**Background**

An inspection and survey company flies its own camera drones from service vans, repairs them in its own workshop and pays for every hour they stand idle. It needs a hexacopter camera drone that one person can take from the van, unfold and fly over roofs, masts and power lines. About 3,000 a year will be built.

**Goals**

- Carry a payload of 1 kg under the aircraft, in manoeuvres of up to 2.5 g.
- Stay in the air for 45 minutes with a stabilised camera of about 0.3 kg.
- Let the camera turn without limit and look from straight down to 25 degrees above level.
- With the camera level, show nothing of the aircraft lower than 20 degrees above the horizon, in any direction.
- Come down under control if one motor stops.
- Sense obstacles ahead, and send live pictures to the operator's ground station on 2.4 and 5.8 GHz.
- Let the pilot change battery, propellers and payload by hand, without tools.
- Let the workshop replace a broken arm with hand tools.

**Constraints**

- Take-off mass with full payload under 4 kg, the limit of the class in which the operator flies.
- No more than 1 m across the turning propellers.
- Folded, with propellers off, it stands in a van locker 400 mm wide, 350 mm deep and 400 mm high.
- Landings of up to 2.5 g at full take-off mass.
- Protection to IP44, in air of up to 45 °C.
- A propeller must not fit a motor that turns the other way.

The designer's answer:

**Thrust for 3.7 kg, energy for 45 minutes**

I allow 1.6 kg for the airframe and 1.1 kg for the battery. With 1 kg of payload that makes 3.7 kg, or 36 N. Each rotor gives 12 N at its peak, 72 N in all. If one stops and its opposite idles, four still give 48 N.

Six lithium cells in series hold 22.2 V x 9.8 Ah = 218 Wh. Forty-five minutes at 280 W takes 210 Wh, so everything depends on hovering at 280 W. Large, slow propellers are the way there.

**Six discs inside one metre**

In a regular hexagon, neighbouring motors stand as far apart as each stands from the centre. Arms of 305 mm take 293 mm propellers with 12 mm between tips, and sweep 610 + 293 = 903 mm. Using the whole metre would allow 337 mm arms and 325 mm propellers, which need a tenth less ideal power. But the folded side motors would then hang about 20 mm above the ground instead of 50. I drew the shorter arms for that reason, but the flight time needs the longer ones.

The ideal power to hover at 3.0 kg on these discs is 162 W, which leaves 118 W for losses and electronics. The motors are direct-drive outrunners, rated at 0.11 N m with a peak of 0.22. Torque follows thrust: if 12 N takes 0.22 N m, the 6 N of a full-load hover takes 0.11. That is the whole rating. A 1 kg payload 60 mm ahead of the centre asks about 0.6 N more of each front motor, which puts these two slightly above it. The stronger motors that the payload needs must be rated for this hover too.

**Arms that fold downward**

Folding the arms flat would stack six motor pods beside a short body. I fold them down instead, on 3 mm pins 97 mm from the centre for the side arms and 117 mm for the corner arms. Thrust then closes the joint: the arm's end face presses on a bridge of the frame. At a side arm the moment is 12 N x 0.208 m = 2.5 N m. The arm bears on the bridge 10 to 17 mm above the pin, with about 145 to 250 N. A sprung catch only keeps the arm from dropping. Its pivot is level with its hook, so load doesn't open it.

The side arms fold 93 degrees and hang just outside the lowered legs. At 90 degrees the folded aircraft would be 2 x (97 + 79 + 31) = 414 mm wide, 14 too many for the locker. The last 3 degrees take 208 mm x sin 3° = 11 mm off each side, which makes 392 mm, and leave about 5 mm between pod and leg.

The tubes are carbon, 12 mm outside and 10.6 inside. At the mouth of the root's socket the stress is 12 N x 172 mm x 6 mm / 398 mm⁴ = 31 MPa. A key in each end sets the rotor's axis during bonding.

**A tunnel round the battery**

The battery is the heaviest piece, so the frame is a tunnel round it, in glass-filled nylon. Loading from above would displace the boards and the satellite receiver, which needs the sky. The battery therefore slides in from behind, on two rails and under two guides that line up its contacts. Its middle lies 11 mm behind the centre, against the camera 60 mm ahead.

Outside the frame are two PC-ABS shells with 1.5 mm walls. Ribs in the belly tie the frame's posts together under the battery.

**Legs out of the picture**

Fixed legs would stand in every sideways view. These swing up 75 degrees. From the lens, the lowest part of a raised skid then lies 23 degrees above the horizon.

A gearmotor on the pivot would have to hold the landing. At 3 g, which leaves some reserve, each leg takes 54 N at 103 mm, or 5.6 N m. I use a small gearmotor with an M4 screw and a brass barrel nut, 8 mm from the pivot. Raising the leg takes about 0.1 N m of the 0.5 rated. With the leg down, the nut runs on along a flat, so the housing takes the landing and not the screw. The nut then carries 5.6 N m / 9.6 mm = 580 N on 14 mm² of flats: 41 MPa.

**Hanging and turning the camera**

The payload locks on with a threaded collar, M40 x 0.75. A bayonet would be quicker but would need a spring to take up its play. A key pin enters 5.5 mm before home and the thread only 4 mm, so a payload that is off its key can't be screwed on.

The socket hangs on four silicone dampers of about 1.4 N/mm each. With the socket and its plate, the gimbal weighs about 0.36 kg and swings on them at 20 Hz, against 76 Hz of the rotors in hover. Nylon pins catch it if a damper tears.

Pan, roll and tilt have bought hollow-shaft motors with encoders. Pan has a slip ring, so it turns endlessly. A 0.2 kg camera balanced within 1 mm asks 0.002 N m of the tilt motor's 0.03. Even 5 mm of imbalance in 0.25 kg asks only 0.012 of the roll motor's 0.05. Pan lifts no weight in level flight.

**Propellers that go on one way**

Screws would be secure but need a tool. The propeller is pressed over two lugs and turned a quarter, the way drag turns it, and a sprung button locks it. The lugs measure 5.5 by 16 mm for one hand and 4 by 18 mm for the other, so neither propeller passes the other's lugs.

**Heat and rain**

The vision and radio module gives off 6 W. Its heat sink has a 25 mm fan, and a rubber duct lets the fan draw outside air only. The camera module's 3 W go through soft pads into a die-cast housing. Vents have screens with 0.8 mm slots, ports have rubber caps, and foam surrounds the battery contacts. The boards are to be lacquered, which the model doesn't call for yet. The arm hoods drain but don't seal.

**Processes for 3,000 a year**

This volume carries moulds and small die-casting dies. Frame, roots, pods, propellers and the legs' housings, trunnions and tees are PA6-GF30, for stiffness. Shells and covers are PC-ABS. All need draft and even walls, and the frame's hinge holes are drilled afterwards to keep the arms true. Motor bases, bells, the payload socket, its collar and the pan housing are turned aluminium. Catches, pan arm and yoke are cast in A380, because their shapes would waste bar. Cells, motor windings and magnets, camera modules, radio, bearings and connectors are bought.

**Leads through six hinges**

Each tube carries a 3.2 mm phase lead and a lamp pair; the side tubes also carry an antenna lead. They cross the hinge above its pin, from a loop behind it. The loop's bends have a radius of 9.6 mm, three lead diameters, and its slack feeds the fold.

**Assembly and repair**

Battery plug, vision module and boards go on the frame first, then the belly, legs and mount. The arms are laid in unpinned and plugged in. The upper shell goes on while they are drawn out on their slack; then they are pushed home and pinned. Front panel, gimbal and propellers follow.

To change an arm, the workshop takes off the battery and payload, removes four panel screws and four roof screws, lifts off the upper shell with the arms folded, unplugs the leads and drives out the pin. The motor's lead runs through the tube, so a burnt motor means rethreading it or fitting a whole arm.

**Check against the brief**

The model that follows doesn't contain the changes named here yet. All of them hold up its release.

- **Payload, 1 kg at 2.5 g:** missed. At full mass the rotors reach 72 N / 36 N = 2 g. At the 4 kg limit, with the payload ahead of the centre, each front motor must give 2.5 x (39.2 N / 6 + 0.6 N) = 17.8 N, which takes stronger, heavier motors, drivers and battery connector. The mount is to be tested: above about 1.4 g the dampers sag 2.5 mm and the load rests on the safety pins. A steel cord from the frame to the payload socket must catch it if they break.
- **Take-off mass:** not shown yet. The 3.7 kg rests on my allowance for the airframe, so the masses of all pieces and leads must be added up. It is open with the changes too: stronger rotors and a larger battery have less than 0.3 kg between them.
- **45 minutes:** missed on paper. At 280 W it uses 96% of the battery, with no useful reserve. If 12 N takes the full 0.22 N m at 7,100 rpm, the shafts alone need about 256 W in hover. The other 24 W can't cover losses and electronics, so the time falls short. The 325 mm propellers and a larger battery have to be worked out together, within 4 kg.
- **One motor stopped:** to be tested. Thrust suffices, but four motors run above their rating and yaw can't be steered apart from tilt. The flight board therefore gets a landing mode that gives up the heading.
- **Camera movement:** met in hover, with endless pan, 90 degrees down and 30 up. In fast flight the aircraft's own tilt takes its share of that range. At full up-tilt the front propellers can enter the picture.
- **Clear level view:** met as drawn in hover only, 23 degrees, and to be checked again with the new legs. When the aircraft banks more than a few degrees, the lower skid comes below 20. Is hover enough for the buyer, here and for the up-tilt?
- **Span:** met as drawn, 903 mm, but open with the larger propellers: 2 x 337 + 325 = 999 mm leaves 1 mm for the tolerances of arms and propellers.
- **Folded size:** met as drawn, 392 mm wide, about 276 deep and 320 high, but open with the larger propellers. On the 337 mm arms that they need, the pods would hit the legs, so the legs and the fold angle must be laid out anew with them, and the width worked out again.
- **Obstacle sensing and radio:** to be tested with the bought modules.
- **Changes by hand, and propeller hand:** met as drawn. Two squeezed pads release the battery, the collar the payload and a button the propeller. Notches 4.3 mm wide stop the 5.5 mm lugs, and notches spanning 16.3 mm stop the 18 mm ones.
- **Arm replacement:** to be tested in the workshop.
- **Landing:** to be tested. I estimate 100 MPa at the leg fork's slot at 3 g, against a strength of about 110 in damp nylon. The fork must be half as thick again, for 67 MPa, in a wider housing.
- **IP44 and 45 °C:** missed as drawn for solids. The 2 mm drains in the pod covers, the 5.4 mm driver holes in the belly and the gaps under the arm hinges let in the 1 mm wire that the first 4 must keep out. The holes need screens or plugs, and the arm hoods rubber skirts. Water and heat are to be tested. The arm hoods are the doubt for water too. The power board can't carry full thrust for long without overheating. It needs a heat sink to the outside air, sized by test.

design.py (build123d, millimetres) builds the pieces and their assembly, and ends with product, the parts list, where each made piece names the folder of its shop programs. Its other words: bodies: what moves as one, the first standing still; joins: how the copies of a body hold; joints: a tree, each at 0 in the pose drawn; stops: copies that meet at the end of a range; loops: pins that close a linkage; couples: gears, screws, belts and cables; springs: their two ends; cables: drawn only; order: each copy with the way it comes from, and how far; show: about six seconds of the product at work; yearly: how many are made in a year; spec: the ratings, loads, sizes and flows of such a product; drives: what moves each axis; tools: tool points with their payload; balances: it walks, flies, swims or balances. Part 1 of 4:

FILE: design.py
"""The nose points to -y."""

import math
from functools import cache

from build123d import *


WALL, DRAFT = 1.5, 1.0
PILOT, CLEAR, BOSS_D = 1.75, 2.5, 4.6  # for 2.2 mm thread-forming screws

# Arms
MOTOR_R, POD_TOP = 305, 361
ARMS = [0, 60, 120, 180, 240, 300]
BLADE_ANGLES = [116, 173, 53, 124, 178, 67]
SEAM_Z = 288
SEAM_R, RISE = {"side": 95, "corner": 115}, {"side": 18.5, "corner": 21}
FOLD = {"side": 93, "corner": 110}
TUBE_D, TUBE_BORE, SOCKET_D, SOCKET_DEPTH = 12, 10.6, 12.2, 25
TUBE_LENGTH = {"side": 182, "corner": 163}
KEY_W, KEY_LENGTH = 3, 3  # a notch in each end of an arm tube or strut takes the key that clocks it
ROOT_LENGTH, ROOT_HALF, ROOT_TOP, ROOT_BOTTOM = 40, 12.5, 17.5, -10.8
PIN_DROP, KNUCKLE_R, PIN_D = 6.5, 4.5, 3
FORK_HALF, CHEEK_IN, CHEEK_OUT = 9.1, 5.7, 8.7
BRIDGE, BRIDGE_LOW, BRIDGE_LIP, STOP_REACH = 4, 3, 9.6, 5
CATCH_PIVOT, CATCH_PIN_D, CATCH_HALF, CATCH_SPRING_X = (5, 8.8), 2.5, 3.7, 10.5  # the pivot lies level with the hook, so that load can't open it
CHANNEL_FLOOR, TOE_FLOOR, HOOK_DEPTH, HOOK_PLAY = 7.5, 5.7, 1.4, 0.15
CATCH_SWING, CATCH_SPRING, LEAD_OFFSET = 12, 7.5, 2.7

# Body
CHINE_Z, HOOD_TOP, ROOF_Z, BELLY_Z = 262, 304.6, 316, 216
FLANK_X, NOSE_Y = 53, -106.5
HOOD_HALF, HOOD_TAPER, BOWL_SLOPE, BOWL_REACH = 13, 7, 25, 31
SHOULDER_Y, PROW_Y, PROW_FOOT, PROW_TOP = -87.5, -92, 238, 270
TUB_HALF, TUB_TAIL = 41, [(38, BELLY_Z), (53, CHINE_Z)]
BULGE_X, BULGE_Z = 56, 225
PANEL_HALF, WINDOW_HALF, COVER_HALF = 23, 20.2, 20
GILLS, GILL_Z = [-29, -35.5, -42], 274
FLUTE_Y, FLUTE_LENGTH, FLUTES = -44, 38, [219.5, 222.7]
STATUS_Y, STATUS_D = -24, 9
LENS_X, LENS_Z, CHIN_Y, CHIN_TOP = 31, 227.5, -106.5, 238.5
NOSE_SCREWS = [(-33, 252), (33, 252)]
CHIN_SCREWS = [(-13, LENS_Z), (13, LENS_Z)]
PANEL_SCREWS = [(x, z) for x in (-17.5, 17.5) for z in (250, 292)]
ROOF_SCREWS = [(x, y) for x in (-29, 29) for y in (-71, 72)]
DRIVER_HOLES, DRIVER_D = [(x, y) for x, y in ROOF_SCREWS if y < 0], 5.4  # through the belly to the front roof screws; they also drain it
FLANGE_SCREWS = [(x, y) for x in (-46.5, 46.5) for y in (-23, 23, 52)]
LEAD_HOLE, LEAD_HOLE_Y, SILL_Y = 7, -84, 36.5

# Battery and frame
BATTERY_LENGTH, BATTERY_WIDTH, BATTERY_HEIGHT = 178, 75, 72
BATTERY_FRONT, BATTERY_Z, BATTERY_SEAM, BATTERY_DRAFT = -78, 260, 32, 0.55
GROOVE_X, GROOVE_W, GROOVE_DEPTH, GUIDE_PLAY = 24, 3.4, 5, 0.1
CELLS, CELLS_FRONT, CELLS_Z = (65, 57, 142), -64, 257.5
PAD_T, SIDE_PAD, END_PAD, GASKET_T = 4, (54, CELLS[2]), (58, 48), 3
FLANK_PAD, FLANK_WINDOW, FLANK_WINDOWS = CELLS[1:], (49, 38), (-48, 48)
BAY_HALF, BULKHEAD_Y, BULKHEAD_FOOT, DECK_Z, FRAME_WALL = 38, -80, 246, 298.3, 1.8
PLUG_Z, PLUG_SIZE, PLUG_SCREWS, CONTACTS = 289, (15, 7), [(-11, 289), (11, 289)], range(-5, 6, 2)
MODULE_BACK, MODULE_Z, MODULE_SCREWS = -84.4, 270, [(-19, 270), (19, 270)]
BOARD_Z, BOARD_T, POWER_SIZE, SPACER = 302, 1.6, (68, 128), 5
POWER_SCREWS = [(x, y) for x in (-30, 30) for y in (-60, 60)]
BRIDGE_PITCH, PHASE_X, PHASE_PITCH, LAMP_SOCKET_Y = 38, 31, 4.8, 15.8
BRIDGE_ROW, LAMP_ROW = {0: 1, 60: 0, 120: 0, 180: 1, 240: -1, 300: -1}, {0: 0, 60: 1, 120: 1, 180: 0, 240: -1, 300: -1}  # by arm
ROTOR_PLUG, ROTOR_PLUG_Y, ROTOR_PLUG_Z = (5.3, 13.4, 11.5), 33.5, {1: 278, 0: 291.6, -1: 280}  # an MR30 pair; heights by bridge row
BATTERY_PADS, FEED_X, FEED_Y, LINK_Y, MONITOR_Y, OUTLET_Y = [(4.4, -59.5), (-4.4, -59.5)], 4.2, -47.4, 50, 43, 58
FLIGHT_SIZE, FLIGHT_SCREWS = (44, 64), [(x, y) for x in (-14, 14) for y in (-28, 28)]
RECEIVER_SOCKET_Y, MONITOR_SOCKET_Y, LEG_SOCKET_Y = 18.5, 15.5, -6.5  # at the flight board's sides
PORT_SIZE, PORT_Y, PORT_Z, PORT_T, PORT_SCREWS = (48, 24), 78, 301.6, 1, [(-20.5, 69.5), (20.5, 69.5)]
PORT_WINDOW = [(-23.5, 299.3), (23.5, 299.3), (23.5, 309.8), (-23.5, 309.8)]

# Legs
LEG_X, LEG_Z, LEG_RAISE, LEG_SWING = 54, 212.5, 10, 75
LEG_LENGTH, SKID_OFFSET, SKID_D, SKID_LENGTH, SLEEVE_D, SLEEVE_LENGTH = 224.5, 8.5, 10, 263, 25, 48
LEVER, LEAD, LEG_MOTOR_Z, LOCK_HEIGHT = 8, 0.7, 230.5, 9.6
LEG_SCREWS, TANG = [(44.5, -12.5), (44.5, 12.5)], (51.4, 53.4)

# Pods, motors and propellers: heights from the pod's rim
POD_D, POD_DEPTH, POD_FOOT, POD_DECK = 42, 19, 24.5, 7
LAMP_Z, LAMP_SIZE, STALK_LENGTH = -7, (19, 11), 56
MOTOR_HOLES, POD_SCREWS = 25, [(-10, 0), (10, 0)]
SHAFT_D, BEARING_D, BEARING_SEAT, BEARING_W, STATOR_D, STATOR_BORE = 4, 9, 8.99, 4, 35, 12
BELL_D, RING_TOP, BELL_TOP, HUB_D, HUB_TOP = 41.5, 9.5, 16.5, 29, 28
BELL_BOSS_D, BELL_BOSS_TOP = 9.5, 17.7  # centres the adapter
ADAPTER_D, ADAPTER_T, ADAPTER_SCREWS = 23.5, 2, [(-6.5, -6.5), (6.5, 6.5)]
POST_D, SEAT_TAPER, SEAT_TOP, SKIRT_BORE, WEB_Z, LUG_Z = 12, 10, 24.3, 24, 22.5, 25.5
LUGS, LUG_PLAY = {1: (5.5, 16), -1: (4, 18)}, 0.15  # width and span for each hand: neither passes the other's notches
BUTTON_D, BUTTON_TRAVEL = 8.6, 3
PROP_D, PROP_PITCH = 293, 132
BLADE_Z = 22.5
BLADE = [(10, 16, 4.6), (19, 15.5, 3.7), (29, 24, 2.9), (42, 29.5, 2.6), (60, 29.5, 2.3), (82, 26, 2), (104, 22, 1.8), (124, 17.5, 1.6), (138, 13, 1.4), (PROP_D / 2, 7, 1.2)]  # radius, chord, thickness

# Mount and gimbal
PAN_Y, TILT_Z = -60, 124
DAMPER_X, DAMPER_Y, DAMPER_Z, DAMPER_LEAN, DAMPER_SPAN = 48, 37, 198.5, 15, 11
MOUNT_T, MOUNT_GATE_Y, MOUNT_SCREWS = 2.6, 19, [(x, PAN_Y + y) for x in (-24, 24) for y in (-18.5, 18.5)]
MOUNT_Z, SOCKET_Z, COLLAR_D, COLLAR_THREAD, COLLAR_PITCH, PAN_D = 201.5, 191, 43, 40, 0.75, 36
SOCKET_SCREWS, SOCKET_KEY = [(-13, 0), (6.5, 11.3), (6.5, -11.3)], (0, -13)
KEY_PIN, INDEX_DOTS, INDEX_Z = 12, [-90, -135], 182  # the front dot marks the key
PAN_MOTOR_Z, MOTOR_D, MOTOR_HEIGHT, MOTOR_BOLTS = 185, 28, 12, [(x, y) for x in (-5, 5) for y in (-9, 9)]
ROLL_Y, YOKE_IN, YOKE_OUT, TILT_CUP_D = 50, 23.5, 33.5, 26
TILT_MOTOR_D, TILT_EARS, TILT_BOLTS = 22, [(0, -15.5), (0, 15.5)], [(0, -5.5), (0, 5.5)]
CAMERA_SCREWS, GIMBAL_SCREWS, GIMBAL_BOARD_Y = [(-12.5, -21), (12.5, 21)], [(-12.5, -13), (12.5, 13)], 17
CARD_SLOT, CARD_Y, CARD_Z = (12.4, 2), -4, -15.5  # for a microSD card
CAMERA_HALF, CAMERA_HEIGHT, CAMERA_BACK, CAMERA_SEAM, BARREL_D, GLASS_D, GLASS_Y = 23, 58, 27, -21, 42, 35, -49
WELL_D, WELL_BOSS_D, WELL_RIB, WELL_RIB_ANGLE, CAST_PILOT, CAST_PILOT_DEPTH = 6.2, 8.7, 7.6, 60, 1.9, 6.2  # in the camera housing
TILT_SEAT_D, TILT_SEAT_X, TILT_SEAT_CORE = 6.99, CAMERA_HALF - 3.1, 6
CAMERA_CHEEK, THERMAL_PAD, THERMAL_PAD_Z = 18.5, (2, 20, 9), 7.5


def sin(degrees):
    return math.sin(math.radians(degrees))


def cos(degrees):
    return math.cos(math.radians(degrees))


def tan(degrees):
    return math.tan(math.radians(degrees))


def polar(angle, along, across=0):
    return along * cos(angle) - across * sin(angle), along * sin(angle) + across * cos(angle)


def kind(azimuth):
    return "corner" if azimuth % 180 else "side"


def seam(azimuth):
    """An arm root's frame: on the tube's axis at the fold seam, x outward along the tube."""
    return Rot(0, 0, azimuth) * Pos(SEAM_R[kind(azimuth)], 0, SEAM_Z) * Rot(0, -RISE[kind(azimuth)], 0)


def hinge(azimuth, fold=0):
    return seam(azimuth) * Pos(0, 0, -PIN_DROP) * Rot(0, fold, 0)


def both_sides(half):
    """A counter-clockwise outline from its +x half."""
    return [*half, *((-x, *rest) for x, *rest in reversed(half))]


def outline(corners, plane=Plane.XY, inset=0, radius=0):
    """A face from counter-clockwise corners (x, y) or (x, y, radius), moved inward by inset."""
    flat = [Vector(c[0], c[1]) for c in corners]
    moved = []
    for a, b, c in zip(flat[-1:] + flat, flat, flat[1:] + flat[:1]):
        m, n = (Vector(0, 0, 1).cross(side).normalized() for side in (b - a, c - b))
        moved.append(b + (m + n) * (inset / (1 + m.dot(n))))
    with BuildSketch() as sketch:
        Polygon(*moved, align=None)
        for corner, point in zip(corners, moved):
            if r := corner[2] if len(corner) > 2 else radius:
                fillet(sketch.vertices().sort_by_distance(point)[0], r)
    return plane * sketch.face()


def level(corners, z, inset=0, radius=0):
    return outline(corners, Plane.XY.offset(z), inset, radius)


def oblong(x0, x1, y0, y1):
    return [(x0, y0), (x1, y0), (x1, y1), (x0, y1)]


def centred(width, height, x=0, y=0):
    return oblong(x - width / 2, x + width / 2, y - height / 2, y + height / 2)


def across_y(y):
    """The plane at y, with x and z as its axes."""
    return Plane.XZ.offset(-y)


def blend(*faces):
    return Solid.make_loft([face.outer_wire() for face in faces], ruled=True)


def block(x0, x1, y0, y1, z0, z1):
    return Solid.make_box(x1 - x0, y1 - y0, z1 - z0, Plane((x0, y0, z0)))


def drafted(corners, z0, z1, radius=0, draft=DRAFT, plane=Plane.XY):
    """A prism that narrows from z0 to z1."""
    return blend(outline(corners, plane.offset(z0), 0, radius), outline(corners, plane.offset(z1), abs(z1 - z0) * tan(draft), radius))


def peg(d, at, way, length, draft=0):
    """A round pin or hole of diameter d at its start, which narrows along its way."""
    plane = Plane(at, z_dir=way)
    return Solid.make_cone(d / 2, d / 2 - length * tan(draft), length, plane) if draft else Solid.make_cylinder(d / 2, length, plane)


def slab(corners, plane, start, end, radius=0):
    return Solid.extrude(outline(corners, plane.offset(start), 0, radius), plane.z_dir * (end - start))


def turned(profile):
    """A body of revolution about z from (radius, z) corners."""
    return Solid.revolve(outline(profile, Plane.XZ), 360, Axis.Z)


X, Y, Z = Vector(1, 0, 0), Vector(0, 1, 0), Vector(0, 0, 1)
CUT, KEEP = Mode.SUBTRACT, Mode.INTERSECT


# ---- Body ----


def hood_edge(azimuth, r, side, radius):
    return (*polar(azimuth, r, side * (HOOD_HALF + (SEAM_R[kind(azimuth)] - r) * tan(HOOD_TAPER))), radius)


STAR = both_sides([
    (25, NOSE_Y, 6), hood_edge(-60, 104, -1, 6), hood_edge(-60, 128, -1, 0), hood_edge(-60, 128, 1, 0), (FLANK_X, -56.5, 16),
    hood_edge(0, FLANK_X, -1, 9), hood_edge(0, 108, -1, 0), hood_edge(0, 108, 1, 0), hood_edge(0, FLANK_X, 1, 9),
    (FLANK_X, 56.5, 16), hood_edge(60, 128, -1, 0), hood_edge(60, 128, 1, 0), hood_edge(60, 100, 1, 5)])


@cache
def star(wall=0):
    """The upper body with its six hoods, up to their flat tops."""
    rows = [(255, -0.2 + wall), (298 - 0.2 * wall, 1 + wall), (302.5 - 0.6 * wall, 2.6 + 0.8 * wall), (HOOD_TOP - wall, 5.5 + 0.3 * wall)]
    return blend(*(level(STAR, z, inset) for z, inset in rows))


@cache
def crown(wall=0):
    foot = both_sides([(23, -104), (40, -91), (50.5, -54), (50.5, 54), (42, 84), (31, 91.5)])
    crease = both_sides([(22.5, -92), (30, -80), (37, -46), (37, 46), (33, 81), (26, 89.5)])
    top = both_sides([(21, -58), (21.5, -52), (22, -40), (22, 40), (21.5, 78), (21, 86)])
    return blend(level(foot, 298.5, 1.6 * wall, 5), level(crease, 313 - wall, 0.5 * wall, 5), level(top, ROOF_Z - wall, 0, 2))


@cache
def bowl(lift=0):
    """All that lies above the body's underside, which rises toward each arm."""
    side, corner = SEAM_R["side"] - BOWL_REACH, SEAM_R["corner"] - BOWL_REACH
    rim = both_sides([(0, -corner / cos(30)), (side, (side / 2 - corner) / cos(30)), (side, (corner - side / 2) / cos(30)), (0, corner / cos(30))])
    rim = rim[:4] + rim[5:7]
    return blend(level(rim, CHINE_Z + lift), level(rim, CHINE_Z + lift + 70, -70 / tan(BOWL_SLOPE)))


@cache
def tub(wall=0):
    """The belly round the battery, with its prow and the two bulges for the leg actuators."""
    def plan(half, prow):
        return both_sides([(24, prow, 1.5), (27.5, SHOULDER_Y + TUB_HALF - half, 1.5), (half, SHOULDER_Y + TUB_HALF - half, 5), (half, 70, 0)])
    top = PROW_TOP + 8
    lean = (NOSE_Y + 0.5 - PROW_Y) / (PROW_TOP - PROW_FOOT)
    with BuildPart() as belly:
        add(blend(level(plan(TUB_HALF, PROW_Y + 0.4), BELLY_Z + wall, wall), level(plan(TUB_HALF + 0.4, PROW_Y), PROW_FOOT, wall),
                  level(plan(TUB_HALF + 1.1, PROW_Y + lean * (top - PROW_FOOT)), top, wall)))
        add(bowl(WALL / 2 + wall), mode=CUT)
        bulge = [(36, -21.5), (BULGE_X, -12.5, 5), (BULGE_X, 12.5, 5), (36, 21.5)]
        for turn in (0, 180):
            add(Rot(0, 0, turn) * blend(level(bulge, BULGE_Z + wall, wall + 0.4), level(bulge, CHINE_Z + 0.5 + 1.5 * wall, wall - 0.4)))
    return belly.part


@cache
def upper_body(wall=0):
    with BuildPart() as body:
        add(star(wall))
        add(crown(wall))
        add(bowl(1.1 * wall), mode=KEEP)
    return body.part


@cache
def hood_mouth(azimuth):
    """Room for an arm root, open and folded."""
    with BuildPart() as room:
        add(seam(azimuth) * block(-0.3, 40, -17, 17, -25, 30))
        add(hinge(azimuth) * peg(2 * KNUCKLE_R + 0.8, -17 * Y, Y, 34))
        add(hinge(azimuth, 91 + RISE[kind(azimuth)]) * block(0, 20, -17, 17, -KNUCKLE_R - 0.7, 8))
    return room.part


def bay_mouth():
    return drafted(oblong(-BAY_HALF - 0.8, BAY_HALF + 0.8, 45, 110), 250, DECK_Z - FRAME_WALL + 0.2, draft=0.6)


def tub_mouth():
    (y0, z0), (y1, z1) = TUB_TAIL
    return slab([(y0 - 0.3, z0 - 1), (90, z0 - 1), (90, z1), (y1, z1)], Plane.YZ, -45, 45)


def leg_mouth(side):
    return drafted(centred(18.2, 20.6, side * 45), BELLY_Z - 1, BULGE_Z, draft=0.6) + drafted(centred(15.6, 16.8, side * 46.2), BULGE_Z - 1, BULGE_Z + 3, draft=0.6)


def nose_window():
    return drafted(oblong(-WINDOW_HALF - 0.4, WINDOW_HALF + 0.4, 243, 296.5), 112, 89, draft=0.6, plane=Plane.XZ)


def port_room():
    return drafted(oblong(-24.9, 24.9, 80, 91.6), 290, 311.2, 0.5)


def port_window():
    return slab(PORT_WINDOW, Plane.XZ, -95, -89.5, 1)


def gills(side):
    return [slab(centred(2.2, 10, y, GILL_Z), Plane.YZ, side * 49, side * 56, 1) for y in GILLS]


@cache
def make_upper_shell():
    with BuildPart() as shell:
        add(upper_body())
        add(upper_body(WALL), mode=CUT)
        add(drafted(oblong(-26.5, 26.5, 86, 93.6), 296, 312.8, 1.5))  # bezel round the ports
        add(drafted(oblong(-27, 27, 85.5, 93), ROOF_Z, 296).intersect(upper_body(WALL / 2)))
        add(port_room(), mode=CUT)
        add(bowl(1.1 * WALL + 0.05), mode=KEEP)
        for x in (-33, 33):  # gutters, each backed by a rib
            add(drafted(centred(4.4, 88, x), 312.8, 310.8, 2))
            add(drafted(centred(2, 85, x), 317, 312, 0.8), mode=CUT)
        for x, y in ROOF_SCREWS:
            add(peg(BOSS_D + 0.3, (x, y, 315), -Z, 315 - DECK_Z - 3, DRAFT).intersect(crown(WALL / 2)))
            add(peg(PILOT, (x, y, DECK_Z + 3), Z, 9), mode=CUT)
        add([hood_mouth(azimuth) for azimuth in ARMS], mode=CUT)
        add([bay_mouth(), nose_window()], mode=CUT)
        add(drafted(centred(30, 30, 0, 66), 320, 312, 2), mode=CUT)  # window for the satellite receiver
        add(peg(5, (0, STATUS_Y, ROOF_Z + 1), -Z, 4), mode=CUT)
        add(port_window(), mode=CUT)
        add(gills(-1) + gills(1), mode=CUT)
    return shell.part


def battery_lean(y):
    """How far the case's draft has drawn its walls in at y."""
    return (BATTERY_SEAM - y) * tan(BATTERY_DRAFT)


def battery_rail(side):
    """Rises with the case's draft, so that it carries the battery from end to end.."""
    sole = BATTERY_Z - BATTERY_HEIGHT / 2
    ramp = [(-84, BELLY_Z), (SILL_Y, BELLY_Z), (SILL_Y, sole - 0.6), (BATTERY_SEAM, sole), (-84, sole + battery_lean(-84))]
    return drafted(oblong(side * 24 - 0.65, side * 24 + 0.65, -84, SILL_Y), BELLY_Z + WALL - 0.2, sole + 2) & slab(ramp, Plane.YZ, -30, 30)


def battery_sill():
    """Shuts the belly's tail under the battery.."""
    floor = BELLY_Z + WALL - 0.2
    return slab(both_sides([(40.2, floor), (40.2, 231), (38.1, 231), (37.6, 227), (35, 224.3), (31.5, 223.4)]), across_y(SILL_Y), -1, 1) & drafted(centred(90, 1.4, 0, SILL_Y), floor, 232, draft=0.6)


def flutes(side):
    return [slab(centred(FLUTE_LENGTH, 1.4, FLUTE_Y, z), Plane.YZ, side * (TUB_HALF - 0.4), side * (TUB_HALF + 1), 0.6) for z in FLUTES]


@cache
def make_lower_shell():
    floor = BELLY_Z + WALL
    with BuildPart() as shell:
        add(star())
        add(bowl(), mode=KEEP)
        add(bowl(1.1 * WALL), mode=CUT)
        with BuildPart():  # lip inside the upper shell's skirt
            extrude(level(STAR, 250, WALL + 0.75), 40, Z)
            extrude(level(STAR, 250, WALL + 1.75), 40, Z, mode=CUT)
            add(bowl(WALL), mode=KEEP)
            add(bowl(2.3 * WALL), mode=CUT)
            add([block(-40, 40, -120, -95, 250, 300), block(-60, 60, 86, 130, 250, 300)], mode=CUT)
        add(tub())
        add(tub(WALL), mode=CUT)
        for side in (-1, 1):  # keepers for the battery's catches
            add(drafted(centred(3.1, 2.4, side * 39.25, 42), 222, 256, draft=0.5))
        add(tub_mouth(), mode=CUT)
        add([hood_mouth(azimuth) for azimuth in ARMS], mode=CUT)
        add([bay_mouth(), nose_window()], mode=CUT)
        for side in (-1, 1):
            add(battery_rail(side))
            add(flutes(side), mode=CUT)
            add(leg_mouth(side), mode=CUT)  # the actuators plug in here
        add(battery_sill())
        for x, y in MOUNT_SCREWS:
            add(peg(BOSS_D + 0.3, (x, y, floor - 0.2), Z, 6.4, DRAFT))
            add(peg(PILOT, (x, y, BELLY_Z), Z, 6.9), mode=CUT)
        for x, y in LEG_SCREWS:  # two ribs tie the frame's posts together under the battery
            with BuildPart():
                add(slab(both_sides([(40, floor - 0.2), (40, BULGE_Z + WALL), (38, BULGE_Z + WALL), (35, 223.6)]), across_y(y), -1, 1))
                add(drafted(centred(90, 1.4, 0, y), floor - 0.2, BULGE_Z + WALL, draft=0.6), mode=KEEP)
            add([peg(CLEAR, (side * x, y, BULGE_Z - 1), Z, 3) for side in (-1, 1)], mode=CUT)
        add([peg(DRIVER_D, (x, y, BELLY_Z - 1), Z, 3) for x, y in DRIVER_HOLES], mode=CUT)
        add([peg(CLEAR, (x, y, CHINE_Z - 1), Z, 2.9) for x, y in FLANGE_SCREWS], mode=CUT)
        add([peg(CLEAR, (x, -95, z), Y, 10) for x, z in NOSE_SCREWS + CHIN_SCREWS], mode=CUT)
        add(peg(7, (0, -95, LENS_Z), Y, 6), mode=CUT)  # stereo lead
        add(peg(LEAD_HOLE, (0, LEAD_HOLE_Y, BELLY_Z - 1), Z, 4), mode=CUT)  # payload leads
        add(peg(5, (0, PAN_Y + MOUNT_GATE_Y, BELLY_Z), Z, 0.3, 20), mode=CUT)  # clears the gate scar of the upper mount
    return shell.part


def make_belly_grommet():
    r = LEAD_HOLE / 2
    with BuildPart() as grommet:
        add(turned([(1.9, -1.2), (r + 1.2, -1.2), (r + 1.2, 0), (r, 0), (r, WALL), (r + 1.2, WALL), (r + 1.2, WALL + 1.2), (1.9, WALL + 1.2)]))
    return grommet.part


PANEL_BACK = [(PROW_Y - 0.6, 239), (-107, 271.6), (-105.7, 298.2), (-104.1, 302.7), (-92.7, 313.1)]
PANEL_FACE = [(PROW_Y - 2.4, 239), (-108.6, 271.6), (-107.5, 298.6), (-105.6, 303.6), (-93.6, 314.6), (-92.7, 314.6)]


def make_front_panel():
    with BuildPart() as panel:
        add(slab([*PANEL_BACK, *reversed(PANEL_FACE)], Plane.YZ, -PANEL_HALF, PANEL_HALF))
        for k in range(8):  # louvres
            add(slab(centred(2.2, 27, -14 + 4 * k, 256), Plane.XZ, 90, 112, 1), mode=CUT)
        add(drafted(centred(33, 14.5, 0, 288), 107, 109.6, 3, 8, Plane.XZ))  # badge frame
        add(drafted(centred(27.5, 9, 0, 288), 110, 107.8, 3.5, 8, Plane.XZ), mode=CUT)
        for x, z in PANEL_SCREWS:
            with BuildPart():
                add(peg(BOSS_D + 0.3, (x, -109, z), Y, 109 + BULKHEAD_Y - 2, 0.7))
                add(slab([(-80, 230), (-80, 310), (-106.5, 310), (-107.7, 271.6), (PROW_Y - 1.4, 239)], Plane.YZ, -25, 25), mode=KEEP)
            add(peg(PILOT + 0.1, (x, BULKHEAD_Y - 2, z), -Y, 9, 0.7), mode=CUT)
    return panel.part


def screen(width, height):
    """Etched sheet whose 0.8 slots keep grit and splashes out of a vent.."""
    with BuildPart() as sheet:
        with BuildSketch():
            Rectangle(width, height)
            with GridLocations(1, 1.2, 1, int(height / 1.2) - 1):
                Rectangle(width - 2, 0.8, mode=CUT)
        extrude(amount=0.2)
    return sheet.part


def make_top_cover():
    with BuildPart() as cover:
        add(slab([(-92.5, 313.05), (-92, 313.05), (-58, ROOF_Z + 0.05), (86, ROOF_Z + 0.05), (86, ROOF_Z + WALL), (-58, ROOF_Z + WALL), (-92.5, 314.6)], Plane.YZ, -COVER_HALF, COVER_HALF))
        add(drafted(oblong(-COVER_HALF + 0.5, COVER_HALF - 0.5, 46, 85.5), ROOF_Z + 1, 320.5, 4, 25))  # radome
        add(drafted(centred(33, 33, 0, 66), ROOF_Z, 320.5 - WALL, 3, 25), mode=CUT)
        add(peg(4.1, (0, STATUS_Y, ROOF_Z), Z, 2), mode=CUT)
    return cover.part


def make_status_lens():
    """Carries the light of the flight board's lamp through the roof."""
    with BuildPart() as lens:
        add(turned([(0, -3), (1.95, -3), (2, 0), (STATUS_D / 2, 0), (STATUS_D / 2, 0.8), (3, 1.2), (0, 1.3)]))
    return lens.part


def chin_body(wall=0):
    rows = [(68 - wall, 43.4, 0), (102.5 - 0.4 * wall, 42.7, 0.6), (-CHIN_Y - wall, 39.7 + 0.6 * wall, 2 - 0.6 * wall)]
    return blend(*(outline(oblong(-half, half, BELLY_Z + edge, CHIN_TOP - edge), Plane.XZ.offset(depth), wall, 3.5 - wall) for depth, half, edge in rows))


def chin_scoop(wall=0):
    """The step back between the two lens pods."""
    return slab([(-23 - wall / 2, CHIN_Y - 0.5), (23 + wall / 2, CHIN_Y - 0.5), (19 + wall / 2, CHIN_Y + 2.5 + wall), (-19 - wall / 2, CHIN_Y + 2.5 + wall)], Plane.XY, 210, 245)


def make_chin():
    with BuildPart() as chin:
        add(chin_body())
        add(chin_scoop(), mode=CUT)
        add(chin_body(WALL).cut(chin_scoop(WALL)), mode=CUT)
        add(slab(both_sides([(24.3, PROW_Y - 0.35), (27.9, SHOULDER_Y - 0.55), (39.5, SHOULDER_Y - 0.55), (41.7, SHOULDER_Y + 3), (42.2, -60)]), Plane.XY, 210, 245), mode=CUT)
        for x, z in CHIN_SCREWS:
            add(peg(BOSS_D + 0.2, (x, CHIN_Y + 3.5, z), Y, 8, DRAFT))
            add(peg(PILOT, (x, -95, z), -Y, 7), mode=CUT)
        for side in (-1, 1):
            add(peg(13, (side * LENS_X, CHIN_Y - 1, LENS_Z), Y, 4), mode=CUT)
    return chin.part


def make_port_cap():
    """Rubber plug over the sockets."""
    with BuildPart() as cap:
        extrude(outline(PORT_WINDOW, across_y(93.6), -0.3, 1.3), 2.6, -Y)
        extrude(outline(PORT_WINDOW, across_y(93.6), 1.7, 0.5), 2.6, -Y, mode=CUT)
        extrude(outline(PORT_WINDOW, across_y(93.6), -1, 2), 1.2, Y)
        add(drafted(centred(12, 2, 0, 306), -94.7, -97, 0.6, 5, Plane.XZ))
    return cap.part


GATE_POST = (0, -68)


def bay_flare(z):
    return (DECK_Z - FRAME_WALL - z) * tan(0.6)


def bay():
    flare = bay_flare(BULKHEAD_FOOT - 1)
    return drafted(oblong(-BAY_HALF - flare, BAY_HALF + flare, BULKHEAD_Y - flare, 130), BULKHEAD_FOOT - 1, DECK_Z - FRAME_WALL, draft=0.6)


@cache
def tongue(azimuth):
    """The two cheeks that an arm turns on, with the bridge that it presses against and hooks behind.."""
    fold = FOLD[kind(azimuth)]
    lug = [(0, 0), (-1, -5), (STOP_REACH, -5), (STOP_REACH, -2.2), (3.9, 1.2)]
    with BuildPart() as cheeks:
        add(Rot(0, 0, azimuth) * block(30, 130, -10, 10, CHINE_Z, DECK_Z))
        add(bowl(1.1 * WALL + 0.05), mode=KEEP)
        add(seam(azimuth) * block(0, 60, -12, 12, -40, 40), mode=CUT)
        add(hinge(azimuth) * peg(2 * KNUCKLE_R - 0.6, -10 * Y, Y, 20))
        add(hinge(azimuth, fold) * slab(lug, Plane.XZ, -10, 10))
        with BuildPart(mode=KEEP):
            for side in (-1, 1):
                lean = 20 * tan(0.6)
                section = [(CHEEK_IN + lean, CHINE_Z), (CHEEK_OUT + lean, CHINE_Z), (CHEEK_OUT - lean, CHINE_Z + 40), (CHEEK_IN - lean, CHINE_Z + 40)]
                add(Rot(0, 0, azimuth) * slab([(side * y, z) for y, z in section][::side], Plane.YZ, 20, 140))
            add(drafted(centred(2 * BAY_HALF + 5.4, 200), DECK_Z, CHINE_Z, draft=0.6).intersect(Rot(0, 0, azimuth) * block(20, 140, -7, 7, CHINE_Z, DECK_Z)))
            if kind(azimuth) == "side":  # the tang of the leg housing stands between these two walls
                add([Rot(0, 0, azimuth) * drafted(centred(2.6, 14, x), DECK_Z, CHINE_Z, draft=0.6) for x in (TANG[0] - 1.1, TANG[1] + 1.15)])
            add(seam(azimuth) * block(-BRIDGE, 1, -7, 7, BRIDGE_LOW, 20))
        add(seam(azimuth) * block(-BRIDGE - 1, 1, -CATCH_HALF - 0.4, CATCH_HALF + 0.4, BRIDGE_LIP, 20), mode=CUT)
    return cheeks.part


FRAME_FOOT = CHINE_Z + 1.1 * WALL + 0.05


def post(x, y):
    """A strut from the side arm's cheek down to the leg screw at (x, y). With the belly's ribs the posts close a ring round the battery.."""
    side, waist, low = math.copysign(1, y), FRAME_FOOT + 0.35, BULGE_Z + WALL + 0.05
    web = centred(13, 2.8, 45.4, side * 9.7)
    with BuildPart() as strut:
        add(drafted(web, waist, low, draft=0.55))
        add(blend(level(web, waist), level(centred(3, 1.4, 40.9, side * 9.1), 288)))
        add(peg(BOSS_D + 0.7, (x, y, waist), -Z, waist - low, 0.55))
        add(peg(PILOT, (x, y, low), Z, 7), mode=CUT)
    return strut.part


def frame_flange():
    """A quarter of the flange that ties the corner arms to the posts.."""
    return slab([(39, 7.3), (49.4, 7.3), (49.4, 66), (46.5, 66), (39, 53)], Plane.XY, FRAME_FOOT, FRAME_FOOT + 2.4)


def battery_guide(side):
    """Runs in the battery's groove and holds its nose in line with the plug. A battery upside down meets its end.."""
    sections = []
    for y, back, width in ((BATTERY_SEAM - 4, 0.6, 0.6), (BATTERY_SEAM - 10, 0, 1.3), (BULKHEAD_Y - 0.5, 0, 1.3)):
        flank, foot = GROOVE_X - GROOVE_W / 2 - battery_lean(y) + GUIDE_PLAY + back, BATTERY_Z + BATTERY_HEIGHT / 2 - GROOVE_DEPTH - battery_lean(y) + 2 * GUIDE_PLAY
        corners = [(flank + 0.07, foot), (flank + width - 0.07, foot), (flank + width, DECK_Z - 1), (flank, DECK_Z - 1)]
        sections.append(outline([(side * x, z) for x, z in corners][::side], across_y(y)))
    return blend(*sections)


@cache
def frame_moulding():
    foot, front = FRAME_FOOT, BULKHEAD_Y - 2
    with BuildPart() as frame:
        add(drafted(oblong(-BAY_HALF - 2.2, BAY_HALF + 2.2, front - 0.3, 85.6), CHINE_Z, DECK_Z, draft=0.6))
        add(bowl(foot - CHINE_Z), mode=KEEP)
        add(block(-24, 24, 80, 90, DECK_Z - FRAME_WALL, DECK_Z))
        add([tongue(azimuth) for azimuth in ARMS])
        with PolarLocations(0, 2):
            add([frame_flange(), frame_flange().mirror(Plane.XZ), *(post(x, y) for x, y in LEG_SCREWS)])
        add(block(-33, 33, front - 1, front, 260, DECK_Z), mode=CUT)
        add(slab(both_sides([(36.5, BULKHEAD_FOOT), (36.5, 261), (33, 264), (33, DECK_Z)]), Plane.XZ, -BULKHEAD_Y, -front))
        add(bay(), mode=CUT)
        add([battery_guide(side) for side in (-1, 1)])
        for x, y in FLANGE_SCREWS:
            add(peg(BOSS_D, (x, y, foot), Z, 7, DRAFT))
            add(drafted(centred(6.5, 1.4, math.copysign(42.5, x), y), foot, foot + 6.5))
            add(peg(PILOT, (x, y, foot), Z, 7), mode=CUT)
        add(peg(4, (*GATE_POST, DECK_Z - 0.1), Z, BOARD_Z - DECK_Z + 0.1, DRAFT))  # pad for the gate
        for x, y in ROOF_SCREWS:
            add(peg(8.4, (x, y, DECK_Z - 0.1), Z, 3.1, 3))
            add(peg(5.4, (x, y, DECK_Z - FRAME_WALL), Z, FRAME_WALL + 1.3, 3), mode=CUT)
            add(peg(CLEAR, (x, y, DECK_Z), Z, 4), mode=CUT)
        for (x, y), z in [(at, BOARD_Z) for at in POWER_SCREWS] + [(at, PORT_Z) for at in PORT_SCREWS]:
            add(peg(BOSS_D + 0.2, (x, y, DECK_Z - 0.1), Z, z - DECK_Z + 0.1, DRAFT))
            add(peg(PILOT, (x, y, z), -Z, 6), mode=CUT)
        for (x, z), height in [(at, 4.55) for at in NOSE_SCREWS] + [(at, front - MODULE_BACK) for at in MODULE_SCREWS] + [(at, 3) for at in PLUG_SCREWS]:
            add(peg(BOSS_D + 0.2, (x, front + 0.1, z), -Y, height + 0.1, DRAFT))
            add(peg(PILOT, (x, BULKHEAD_Y, z), -Y, 7), mode=CUT)
        add([peg(CLEAR, (x, BULKHEAD_Y, z), -Y, 3) for x, z in PANEL_SCREWS], mode=CUT)
        add(slab(centred(15.4, 7.4, 0, PLUG_Z), Plane.XZ, -BULKHEAD_Y, -front + 1, 0.6), mode=CUT)
    return frame.part


def make_frame():
    """Battery tunnel, board deck and the six arm tongues.."""
    with BuildPart() as frame:
        add(frame_moulding())
        add([hinge(azimuth) * peg(PIN_D + 0.1, -10 * Y, Y, 20) for azimuth in ARMS], mode=CUT)
    return frame.part


def battery_section(y, inset, tail=0):
    return outline(centred(BATTERY_WIDTH - 1.6 * tail, BATTERY_HEIGHT - tail, 0, BATTERY_Z), across_y(y), inset, max(6 - inset, 3))


def battery_grooves(wall=0):
    """Two grooves along the top, open at the nose, where the draft makes them widest.."""
    ends = (BATTERY_SEAM - WALL + wall, BATTERY_FRONT)
    return [blend(*(outline(centred(GROOVE_W, 2 * GROOVE_DEPTH, x, BATTERY_Z + BATTERY_HEIGHT / 2), across_y(y), -battery_lean(y) - wall, 0.4 + wall) for y in ends)) for x in (-GROOVE_X, GROOVE_X)]


def battery_nose(wall=0):
    return blend(battery_section(BATTERY_SEAM, wall), battery_section(BATTERY_FRONT + wall, battery_lean(BATTERY_FRONT) + wall)).cut(*battery_grooves(wall))


END_RIBS = [-25, -9, 9, 25]  # the end pads lie against these


def make_battery_case():
    with BuildPart() as case:
        add(battery_nose())
        add(battery_nose(WALL), mode=CUT)
        add([drafted(centred(1.3, END_PAD[1], x, CELLS_Z), -BATTERY_FRONT - 1, PAD_T - CELLS_FRONT - 1, plane=Plane.XZ, draft=0.6) for x in END_RIBS])
        add(slab(centred(18, 8, 0, PLUG_Z), Plane.XZ, -BATTERY_FRONT - 3, -BATTERY_FRONT + 1, 0.6), mode=CUT)
    return case.part


def battery_tail(wall=0):
    back = BATTERY_FRONT + BATTERY_LENGTH
    return blend(battery_section(BATTERY_SEAM, wall), battery_section(82 - 0.3 * wall, wall + 0.5), battery_section(back - wall, 0.7 * wall + 0.5, 10))


def make_battery_cap():
    """The battery's tail. Its two side tongues are the catches."""
    half = BATTERY_WIDTH / 2
    with BuildPart() as cap:
        add(battery_tail())
        add(battery_tail(WALL), mode=CUT)
        with BuildPart():  # four ribs reach into the case and locate the cap for welding
            add([drafted(centred(2.8, 5, x, BATTERY_Z + z), -90, 3 - BATTERY_SEAM, plane=Plane.XZ, draft=0.55) for x in (-30, 30) for z in (-35, 35)])
            add([battery_tail(WALL / 2), blend(battery_section(BATTERY_SEAM, WALL + 0.04), battery_section(BATTERY_SEAM - 3, WALL + 0.1))], mode=KEEP)
        for turn in (1, -1):
            side = Plane.YZ if turn > 0 else Plane((0, 0, 0), Y, -X)
            add([block(*sorted((turn * 34, turn * 39)), BATTERY_SEAM - 1, 75, z, z + 1.4) for z in (232, 254.6)], mode=CUT)
            add(block(*sorted((turn * 34, turn * 39)), BATTERY_SEAM - 1, BATTERY_SEAM + 1.5, 232, 256), mode=CUT)
            add(slab([(turn * (half - 0.8), 34.5), (turn * (half + 1.4), 39.6), (turn * (half + 1.4), 40.7), (turn * (half - 0.8), 40.7)][::turn], Plane.XY, 240, 252))  # barb
            add(slab([(57, turn * 235), (73, turn * 235), (73, turn * 253), (61, turn * 253)][::turn], side, half - 0.8, half + 0.9, 3))
        add([drafted(centred(1.7, END_PAD[1], x, CELLS_Z), -99, 1 - CELLS_FRONT - CELLS[2] - PAD_T, plane=Plane.XZ, draft=0.55) for x in END_RIBS])
    return cap.part


def make_cells():
    with BuildPart() as cells:
        add(slab(centred(*CELLS[:2], 0, CELLS_Z), Plane.XZ, -CELLS_FRONT - CELLS[2], -CELLS_FRONT, 1.5))
    return cells.part


def foam_pad(size, thickness, window=None, places=(0,)):
    with BuildPart() as pad:
        with BuildSketch():
            RectangleRounded(*size, 1)
            if window:
                with Locations(*((0, y) for y in places)):
                    RectangleRounded(*window, 0.6, mode=CUT)
        extrude(amount=thickness)
    return pad.part


def make_side_pad():
    """Soft closed-cell foam above and below beds the cells and lets them swell.."""
    return foam_pad(SIDE_PAD, PAD_T)


def make_flank_pad():
    """The catch's tongue swings into a window, whose rim springs its tip and seals round its slots. Both ends are alike, so it fits either way round.."""
    return foam_pad(FLANK_PAD, PAD_T, FLANK_WINDOW, FLANK_WINDOWS)


def make_end_pad():
    return foam_pad(END_PAD, PAD_T)


GASKET = (PLUG_SIZE[0] + 10, PLUG_SIZE[1] + 6)


def make_plug_gasket():
    """The battery's nose squeezes it by a third, round the contacts.."""
    return foam_pad(GASKET, GASKET_T, PLUG_SIZE)


def make_battery_socket():
    with BuildPart() as socket:
        add(slab(centred(18, 8, 0, PLUG_Z), Plane.XZ, -BATTERY_FRONT - 9, -BATTERY_FRONT, 0.6))
        add(slab(centred(24, 8.6, 0, PLUG_Z), Plane.XZ, -BATTERY_FRONT - WALL - 1.5, -BATTERY_FRONT - WALL))
        add([block(x - 0.4, x + 0.4, BATTERY_FRONT - 1, BATTERY_FRONT + 7.5, PLUG_Z - 2.7, PLUG_Z + 2.7) for x in CONTACTS], mode=CUT)
        add([drafted(centred(1.7, 6.3, x, PLUG_Z), -BATTERY_FRONT, -BATTERY_FRONT - 1.2, draft=25, plane=Plane.XZ) for x in CONTACTS], mode=CUT)
    return socket.part


def make_battery_plug():
    with BuildPart() as plug:
        add(block(-14, 14, BULKHEAD_Y - 7, BULKHEAD_Y - 5, PLUG_Z - 4, PLUG_Z + 4))
        add(slab(centred(*PLUG_SIZE, 0, PLUG_Z), Plane.XZ, -BATTERY_FRONT, -BULKHEAD_Y + 9, 0.6))
        add([block(x - 0.4, x + 0.4, BATTERY_FRONT - 1, BATTERY_FRONT + 6, PLUG_Z - 2.5, PLUG_Z + 2.5) for x in CONTACTS])
        add([drafted(centred(0.8, 5, x, PLUG_Z), -BATTERY_FRONT - 6, -BATTERY_FRONT - 7, draft=15, plane=Plane.XZ) for x in CONTACTS])
        add([peg(CLEAR, (x, BULKHEAD_Y - 8, z), Y, 4) for x, z in PLUG_SCREWS], mode=CUT)
    return plug.part


def rotor_plug_nose():
    """One cut corner keys the pair."""
    x, y = ROTOR_PLUG[0] / 2 - 0.8, ROTOR_PLUG[1] / 2 - 0.9
    return slab([(-x, -y), (x, -y), (x, y - 1.5), (x - 1.5, y), (-x, y)], Plane.XY, -6, 0)


def make_rotor_socket():
    with BuildPart() as socket:
        add(slab(centred(*ROTOR_PLUG[:2]), Plane.XY, -ROTOR_PLUG[2], 0, 0.8))
        add(rotor_plug_nose(), mode=CUT)
    return socket.part


def make_rotor_plug():
    with BuildPart() as plug:
        add(slab(centred(*ROTOR_PLUG[:2]), Plane.XY, 0, ROTOR_PLUG[2], 0.8))
        add(rotor_plug_nose())
    return plug.part


SINK_BACK, SINK_FACE, FAN_BACK, FAN_Z, FAN_T = -87.6, -89.5, -93.5, 272, 7
FAN_SCREWS = [(-10, FAN_Z - 10), (10, FAN_Z + 10)]
FINS, FIN_PITCH, FIN_T = 6, 2.4, 0.9  # under the fan
DUCT_HALF, DUCT_SPAN, DUCT_BACK, DUCT_WALL, DUCT_ROOF, DUCT_SQUEEZE, DUCT_WINDOW = 18.5, (252, 285.7), -98, 1, 2, 0.3, 24.6
SINK_SECTION = [(22, SINK_BACK), (-22, SINK_BACK), (-22, SINK_FACE)]
for middle, half in [(-15, 0.5), (-10, 2), *(((k - (FINS - 1) / 2) * FIN_PITCH, FIN_T / 2) for k in range(FINS)), (10, 2), (15, 0.5)]:
    SINK_SECTION += [(middle - half, SINK_FACE), (middle - half, FAN_BACK), (middle + half, FAN_BACK), (middle + half, SINK_FACE)]
SINK_SECTION.append((22, SINK_FACE))

SINK_SPAN = (MODULE_Z - 14, MODULE_Z + 14.6)


def make_vision_module():
    with BuildPart() as module:
        add(slab(centred(44, 28, 0, MODULE_Z), Plane.XZ, -MODULE_BACK, -SINK_BACK, 2))
        add([peg(CLEAR, (x, MODULE_BACK, z), -Y, 4) for x, z in MODULE_SCREWS], mode=CUT)
    return module.part


def make_heat_sink():
    with BuildPart() as sink:
        extrude(level(SINK_SECTION, SINK_SPAN[0]), SINK_SPAN[1] - SINK_SPAN[0], Z)
        add([peg(CLEAR, (x, SINK_BACK, z), -Y, 2) for x, z in MODULE_SCREWS], mode=CUT)
        add([peg(PILOT, (x, SINK_BACK, z), -Y, 7) for x, z in FAN_SCREWS], mode=CUT)
    return sink.part


def make_fan():
    with BuildPart() as fan:  # 25 mm fan, holes 20 apart
        add(slab(centred(25, 25, 0, FAN_Z), Plane.XZ, -FAN_BACK, FAN_T - FAN_BACK, 2))
        add(peg(23, (0, FAN_BACK, FAN_Z), -Y, FAN_T), mode=CUT)
        add(peg(12, (0, FAN_BACK - 0.5, FAN_Z), -Y, 6))
        add([Pos(0, FAN_BACK - 3.5, FAN_Z) * Rot(0, 360 / 7 * k, 0) * Rot(40, 0, 0) * block(5, 11.7, -2.5, 2.5, -0.3, 0.3) for k in range(7)])
        for x, z in FAN_SCREWS:
            add([peg(CLEAR, (x, FAN_BACK, z), -Y, FAN_T), peg(4.6, (x, FAN_BACK - 5, z), -Y, 3)], mode=CUT)
    return fan.part


def make_fan_duct():
    """Rubber boot, stretched over the fan's frame. Its rim presses on the front panel, so that the fan draws only through the louvres."""
    rim, grip = [(y - DUCT_SQUEEZE, z) for y, z in PANEL_BACK[:3]], DUCT_BACK - FAN_BACK + FAN_T
    with BuildPart() as duct:
        add(slab(oblong(-DUCT_HALF, DUCT_HALF, *DUCT_SPAN), across_y(DUCT_BACK), 0, 12, 2))
        add(slab([*rim, (rim[0][0], rim[-1][1])], Plane.YZ, -PANEL_HALF, PANEL_HALF), mode=KEEP)
        add(slab(oblong(DUCT_WALL - DUCT_HALF, DUCT_HALF - DUCT_WALL, PROW_FOOT, DUCT_SPAN[1] - DUCT_ROOF), across_y(DUCT_BACK), DUCT_WALL, 12, 1), mode=CUT)
        add(slab(centred(DUCT_WINDOW, DUCT_WINDOW, 0, FAN_Z), across_y(DUCT_BACK), 0, grip, 1.8), mode=CUT)
    return duct.part


def make_stereo_bar():
    with BuildPart() as bar:
        add(block(-38, 38, -95, PROW_Y, LENS_Z - 6.5, LENS_Z + 6.5))
        for side in (-1, 1):
            add(peg(12.7, (side * LENS_X, -95, LENS_Z), -Y, 11))
            add(peg(9.5, (side * LENS_X, -106, LENS_Z), Y, 0.8, 50), mode=CUT)
        add([peg(CLEAR, (x, -96, z), Y, 5) for x, z in CHIN_SCREWS], mode=CUT)
    return bar.part


def make_satellite_receiver():
    with BuildPart() as receiver:
        with Locations((0, 66, 320.5 - WALL)):
            Box(25, 25, 4, align=(Align.CENTER, Align.CENTER, Align.MAX))
        add(block(-13.5, 13.5, 52.5, 79.5, 311.5, 315))
    return receiver.part


def bare_board(size, thickness, holes, hole_d=2.4, radius=2):
    with BuildPart() as board:
        with BuildSketch():
            RectangleRounded(*size, radius)
            with Locations(*holes):
                Circle(hole_d / 2, mode=CUT)
        extrude(amount=thickness)
    return board.part


def make_power_board():
    with BuildPart() as board:
        add(bare_board(POWER_SIZE, BOARD_T, POWER_SCREWS + FLIGHT_SCREWS))
        with Locations(*BATTERY_PADS):
            Hole(2.2)
        with Locations(*((math.copysign(PHASE_X, cos(azimuth)), row * BRIDGE_PITCH) for azimuth, row in BRIDGE_ROW.items())), GridLocations(1, PHASE_PITCH, 1, 3):
            Hole(0.8)
    return board.part


def make_flight_board():
    return bare_board(FLIGHT_SIZE, BOARD_T, FLIGHT_SCREWS)


def make_port_board():
    return bare_board(PORT_SIZE, PORT_T, [(x, y - PORT_Y) for x, y in PORT_SCREWS])


def make_board_damper():
    with BuildPart() as damper:
        add(turned([(0, -BOARD_T - 1.5), (1, -BOARD_T - 1.5), (1.8, -BOARD_T), (1.2, -BOARD_T), (1.2, 0), (2.5, 0), (2.5, SPACER), (1.2, SPACER),
                    (1.2, SPACER + BOARD_T), (1.8, SPACER + BOARD_T), (1, SPACER + BOARD_T + 1.5), (0, SPACER + BOARD_T + 1.5)]))
    return damper.part


# ---- Arms ----


def tube_key(floor, toward):
    """Stands on top of a socket's floor, in the tube's notch. toward: 1 or -1, the way along x to the socket's mouth.."""
    return drafted(oblong(0.05 - KEY_W / 2, KEY_W / 2 - 0.05, 4.9, SOCKET_D / 2 + 0.4), floor, floor + toward * (KEY_LENGTH - 0.2), draft=0.5, plane=Plane.YZ)


def root_section(x):
    """A rounded octagon: deep and narrow-topped at the seam, regular at the tube."""
    t = x / ROOT_LENGTH
    at_seam = [(ROOT_HALF - 1.8, ROOT_BOTTOM), (ROOT_HALF, ROOT_BOTTOM + 1.8), (ROOT_HALF, 12), (8, ROOT_TOP)]
    at_tip = [(3.4, -8), (8, -3.4), (8, 3.4), (3.4, 8)]
    return outline(both_sides([(a + (c - a) * t, b + (d - b) * t) for (a, b), (c, d) in zip(at_seam, at_tip)]), Plane.YZ.offset(x), radius=2 + 4.5 * t)


def root_hollow():
    rows = [(-6, FORK_HALF + 0.1, -9, 13), (STOP_REACH, FORK_HALF, -8.5, 11.5), (13.5, 8.3, -7.7, 9.4)]
    return blend(*(outline(oblong(-half, half, low, high), Plane.YZ.offset(x), radius=1.5) for x, half, low, high in rows))


def catch_channel():
    floor = [(-1, TOE_FLOOR - 0.08), (12.8, TOE_FLOOR + 0.06), (14.2, CHANNEL_FLOOR + 0.04), (22, CHANNEL_FLOOR + 0.12), (22, 22), (-1, 22)]
    return drafted(oblong(-CATCH_HALF - 0.4, CATCH_HALF + 0.4, 0, 22), -1, 21.3, plane=Plane.YZ, draft=0.5) & slab(floor, Plane.XZ, -5, 5)


def root_pockets():
    """Coring between the tube's socket and the skin.."""
    spans = [((13, 6, 8.2, 4.4, 9.2), (26, 6.1, 7.2, 4.6, 6.6)), ((13, -8.2, -6, 4.4, 9.2), (26, -7.2, -6.1, 4.6, 6.6)), ((21, -3.4, 3.4, 7.7, 10.2), (28, -2.6, 2.6, 7.8, 8.9))]
    return [blend(*(outline(oblong(*sides), Plane.YZ.offset(x), radius=0.5) for x, *sides in ends)) for ends in spans]


def make_arm_root():
    with BuildPart() as root:
        add(blend(root_section(-KNUCKLE_R - 0.5), root_section(ROOT_LENGTH)))
        with BuildPart(mode=KEEP):
            add(peg(2 * KNUCKLE_R, (0, -15, -PIN_DROP), Y, 30))
            add(drafted(centred(2 * ROOT_HALF, 40), 0, -6, plane=Plane.YZ), mode=KEEP)
            add(block(0, 50, -15, 15, -15, 25))
        add(block(0, 1.6, 11, ROOT_HALF, 0.5, 5.5))  # land for the gate
        add(root_hollow().cut(drafted(oblong(-5.9, 5.9, 3.8, 22), 14, -7, plane=Plane.YZ, draft=0.5)), mode=CUT)
        add(drafted(oblong(-FORK_HALF - 0.1, FORK_HALF + 0.1, -15, -5), -6, STOP_REACH, plane=Plane.YZ, draft=0.5), mode=CUT)
        add([catch_channel(), *root_pockets()], mode=CUT)
        add([peg(SOCKET_D, ROOT_LENGTH * X, -X, SOCKET_DEPTH), peg(7.4, 13 * X, X, 3), peg(SOCKET_D + 1, ROOT_LENGTH * X, -X, 0.6, 45)], mode=CUT)
        add(tube_key(ROOT_LENGTH - SOCKET_DEPTH, 1))
        add([peg(PIN_D, (0, -15, -PIN_DROP), Y, 30), peg(CATCH_PIN_D, (CATCH_PIVOT[0], -15, CATCH_PIVOT[1]), Y, 30)], mode=CUT)
    return root.part


CATCH_FLOOR = TOE_FLOOR + 0.05


def make_arm_catch():
    """A rocker: thumb pad outboard, ramped hook inboard. Its spring seats the throat on the bridge, so that the hook always has its full depth."""
    x, z = CATCH_PIVOT
    hook, tip, throat = -BRIDGE - HOOK_PLAY, BRIDGE_LIP - HOOK_DEPTH, BRIDGE_LIP
    side = [(-8.2, 11.2), (-5.4, tip), (hook, tip), (hook, throat), (0.3, throat), (0.3, 7.5), (1, TOE_FLOOR - 0.05), (2.2, TOE_FLOOR - 0.05), (6.6, TOE_FLOOR + 0.45), (10.5, 8.95),
            (20.6, CHANNEL_FLOOR + 3.43), (20.6, 12.7), (2, 17), (0.3, 14), (-6, 12.9)]
    pocket = [(2.8, 5), (18.6, 5), (18.5, 11.6), (13, CATCH_FLOOR + CATCH_SPRING), (8, CATCH_FLOOR + CATCH_SPRING), (3.2, 15.1)]
    with BuildPart() as catch:
        add(slab(side, Plane.XZ, -CATCH_HALF, CATCH_HALF))
        add(drafted(oblong(-12, 24, -CATCH_HALF, CATCH_HALF), TOE_FLOOR - 0.1, 18, draft=1.4), mode=KEEP)
        add(slab(pocket, Plane.XZ, -3, 3).intersect(drafted(oblong(0, 22, -2.4, 2.4), 5, 16, draft=1.4)), mode=CUT)
        add(peg(2.4, (CATCH_SPRING_X, 0, CATCH_FLOOR + CATCH_SPRING), -Z, 1, 15))  # locates the spring
        add(peg(CATCH_PIN_D + 0.2, (x, -5, z), Y, 10), mode=CUT)
    return catch.part


def coil(outer, wire, length):
    with BuildPart() as spring:
        with BuildSketch():
            Circle(outer / 2)
            Circle(outer / 2 - wire, mode=CUT)
        extrude(amount=length)
    return spring.part


BUTTON_ROOF = HUB_TOP + BUTTON_TRAVEL - 1.7
CATCH_COIL, BUTTON_COIL = (4, 0.55, CATCH_SPRING), (6, 0.5, round(BUTTON_ROOF - BELL_BOSS_TOP, 1))


def make_catch_spring():
    return coil(*CATCH_COIL)


def make_button_spring():
    return coil(*BUTTON_COIL)


def carbon_tube(outer, bore, length, notched=True):
    with BuildPart() as tube:
        add(coil(outer, (outer - bore) / 2, length))
        if notched:
            with Locations((-outer / 2, 0, 0), (-outer / 2, 0, length)):
                Box(4, KEY_W, 2 * KEY_LENGTH, mode=CUT)
    return tube.part


def make_arm_tube():
    return carbon_tube(TUBE_D, TUBE_BORE, TUBE_LENGTH["corner"])


def make_side_arm_tube():
    return carbon_tube(TUBE_D, TUBE_BORE, TUBE_LENGTH["side"])


def make_grommet():
    """Grips the leads where they enter the tube.."""
    with BuildPart() as grommet:
        with BuildSketch():
            Circle(TUBE_BORE / 2 + 0.4)
            Circle(1.6, mode=CUT)
            SlotOverall(1.2 + 2 * LEAD_OFFSET, 1.2, rotation=90, mode=CUT)
        extrude(amount=6)
    return grommet.part


def pod_socket(arm):
    """On the tube's end, in the pod's own frame, x outward along the tube."""
    along = ROOT_LENGTH - SOCKET_DEPTH + TUBE_LENGTH[arm]
    return Pos(SEAM_R[arm] - MOTOR_R, 0, SEAM_Z - POD_TOP) * Rot(0, -RISE[arm], 0) * Pos(along, 0, 0)


MOTOR_SCREWS = [polar(45 + 90 * k, MOTOR_HOLES / 2) for k in range(4)]
POD_WAIST = -POD_DECK - 2


def pod(arm):
    r, socket = POD_D / 2, pod_socket(arm)
    with BuildPart() as body:
        add(turned([(0, -POD_DEPTH), (r - 0.15, -POD_DEPTH), (r, POD_WAIST), (r - 0.15, 0), (0, 0)]))
        add(socket * peg(18, 8 * X, -X, SOCKET_DEPTH + 8, 2))
        with BuildPart():  # the socket flares into the pod
            for x, half_width, half_height in ((-6, 8.3, 8.3), (2, 9.9, 8.5), (9, 13.5, 8.6)):
                with BuildSketch(socket * Pos(x, 0, 0) * Rot(0, 90, 0)):
                    Ellipse(half_height, half_width)
            loft()
        add(block(-60, 30, -30, 30, 0, 10), mode=CUT)
        add([peg(2 * r - 3.4, (0, 0, 0), -Z, POD_DECK, DRAFT), peg(2 * r - 3.4, (0, 0, -POD_DEPTH), Z, POD_DEPTH + POD_WAIST, DRAFT)], mode=CUT)
        add([socket * peg(SOCKET_D, (0, 0, 0), -X, SOCKET_DEPTH), socket * peg(9.6, -X, X, 8), socket * peg(SOCKET_D + 1, -SOCKET_DEPTH * X, X, 0.6, 45)], mode=CUT)
        add(socket * tube_key(0, -1))
        for x0, x1, half in ((-20, -13, 5.5), (15.5, 20, 9.2)):  # ways for the wires and the lamp
            add(block(x0, x1, -half, half, POD_WAIST - 1, 1 - POD_DECK).intersect(peg(2 * r - 3.8, -12 * Z, Z, 8)), mode=CUT)
        for x, y in POD_SCREWS:
            add(peg(BOSS_D + 0.2, (x, y, POD_WAIST), -Z, 11.8, DRAFT))
            add(peg(PILOT, (x, y, POD_WAIST - 11.8), Z, 9), mode=CUT)
        add([peg(3.4, (x, y, -5), -Z, 5) for x, y in MOTOR_SCREWS] + [peg(11, -5 * Z, -Z, 5)], mode=CUT)
        add(slab(centred(LAMP_SIZE[0] - 1.8, LAMP_SIZE[1] - 1.8, 0, LAMP_Z), Plane.YZ, 15.6, 23, 1), mode=CUT)
    return body.part


def make_pod():
    return pod("corner")


def make_side_pod():
    return pod("side")


def stalk(side, wall=0):
    rows = [(-POD_DEPTH, -2, 13.8, 22, 13), (-POD_FOOT - STALK_LENGTH + wall, -3, 14, 16, 11)]
    return blend(*(level(centred(length, width, x, side * y), z, wall, 0.47 * width - wall) for z, x, y, length, width in rows))
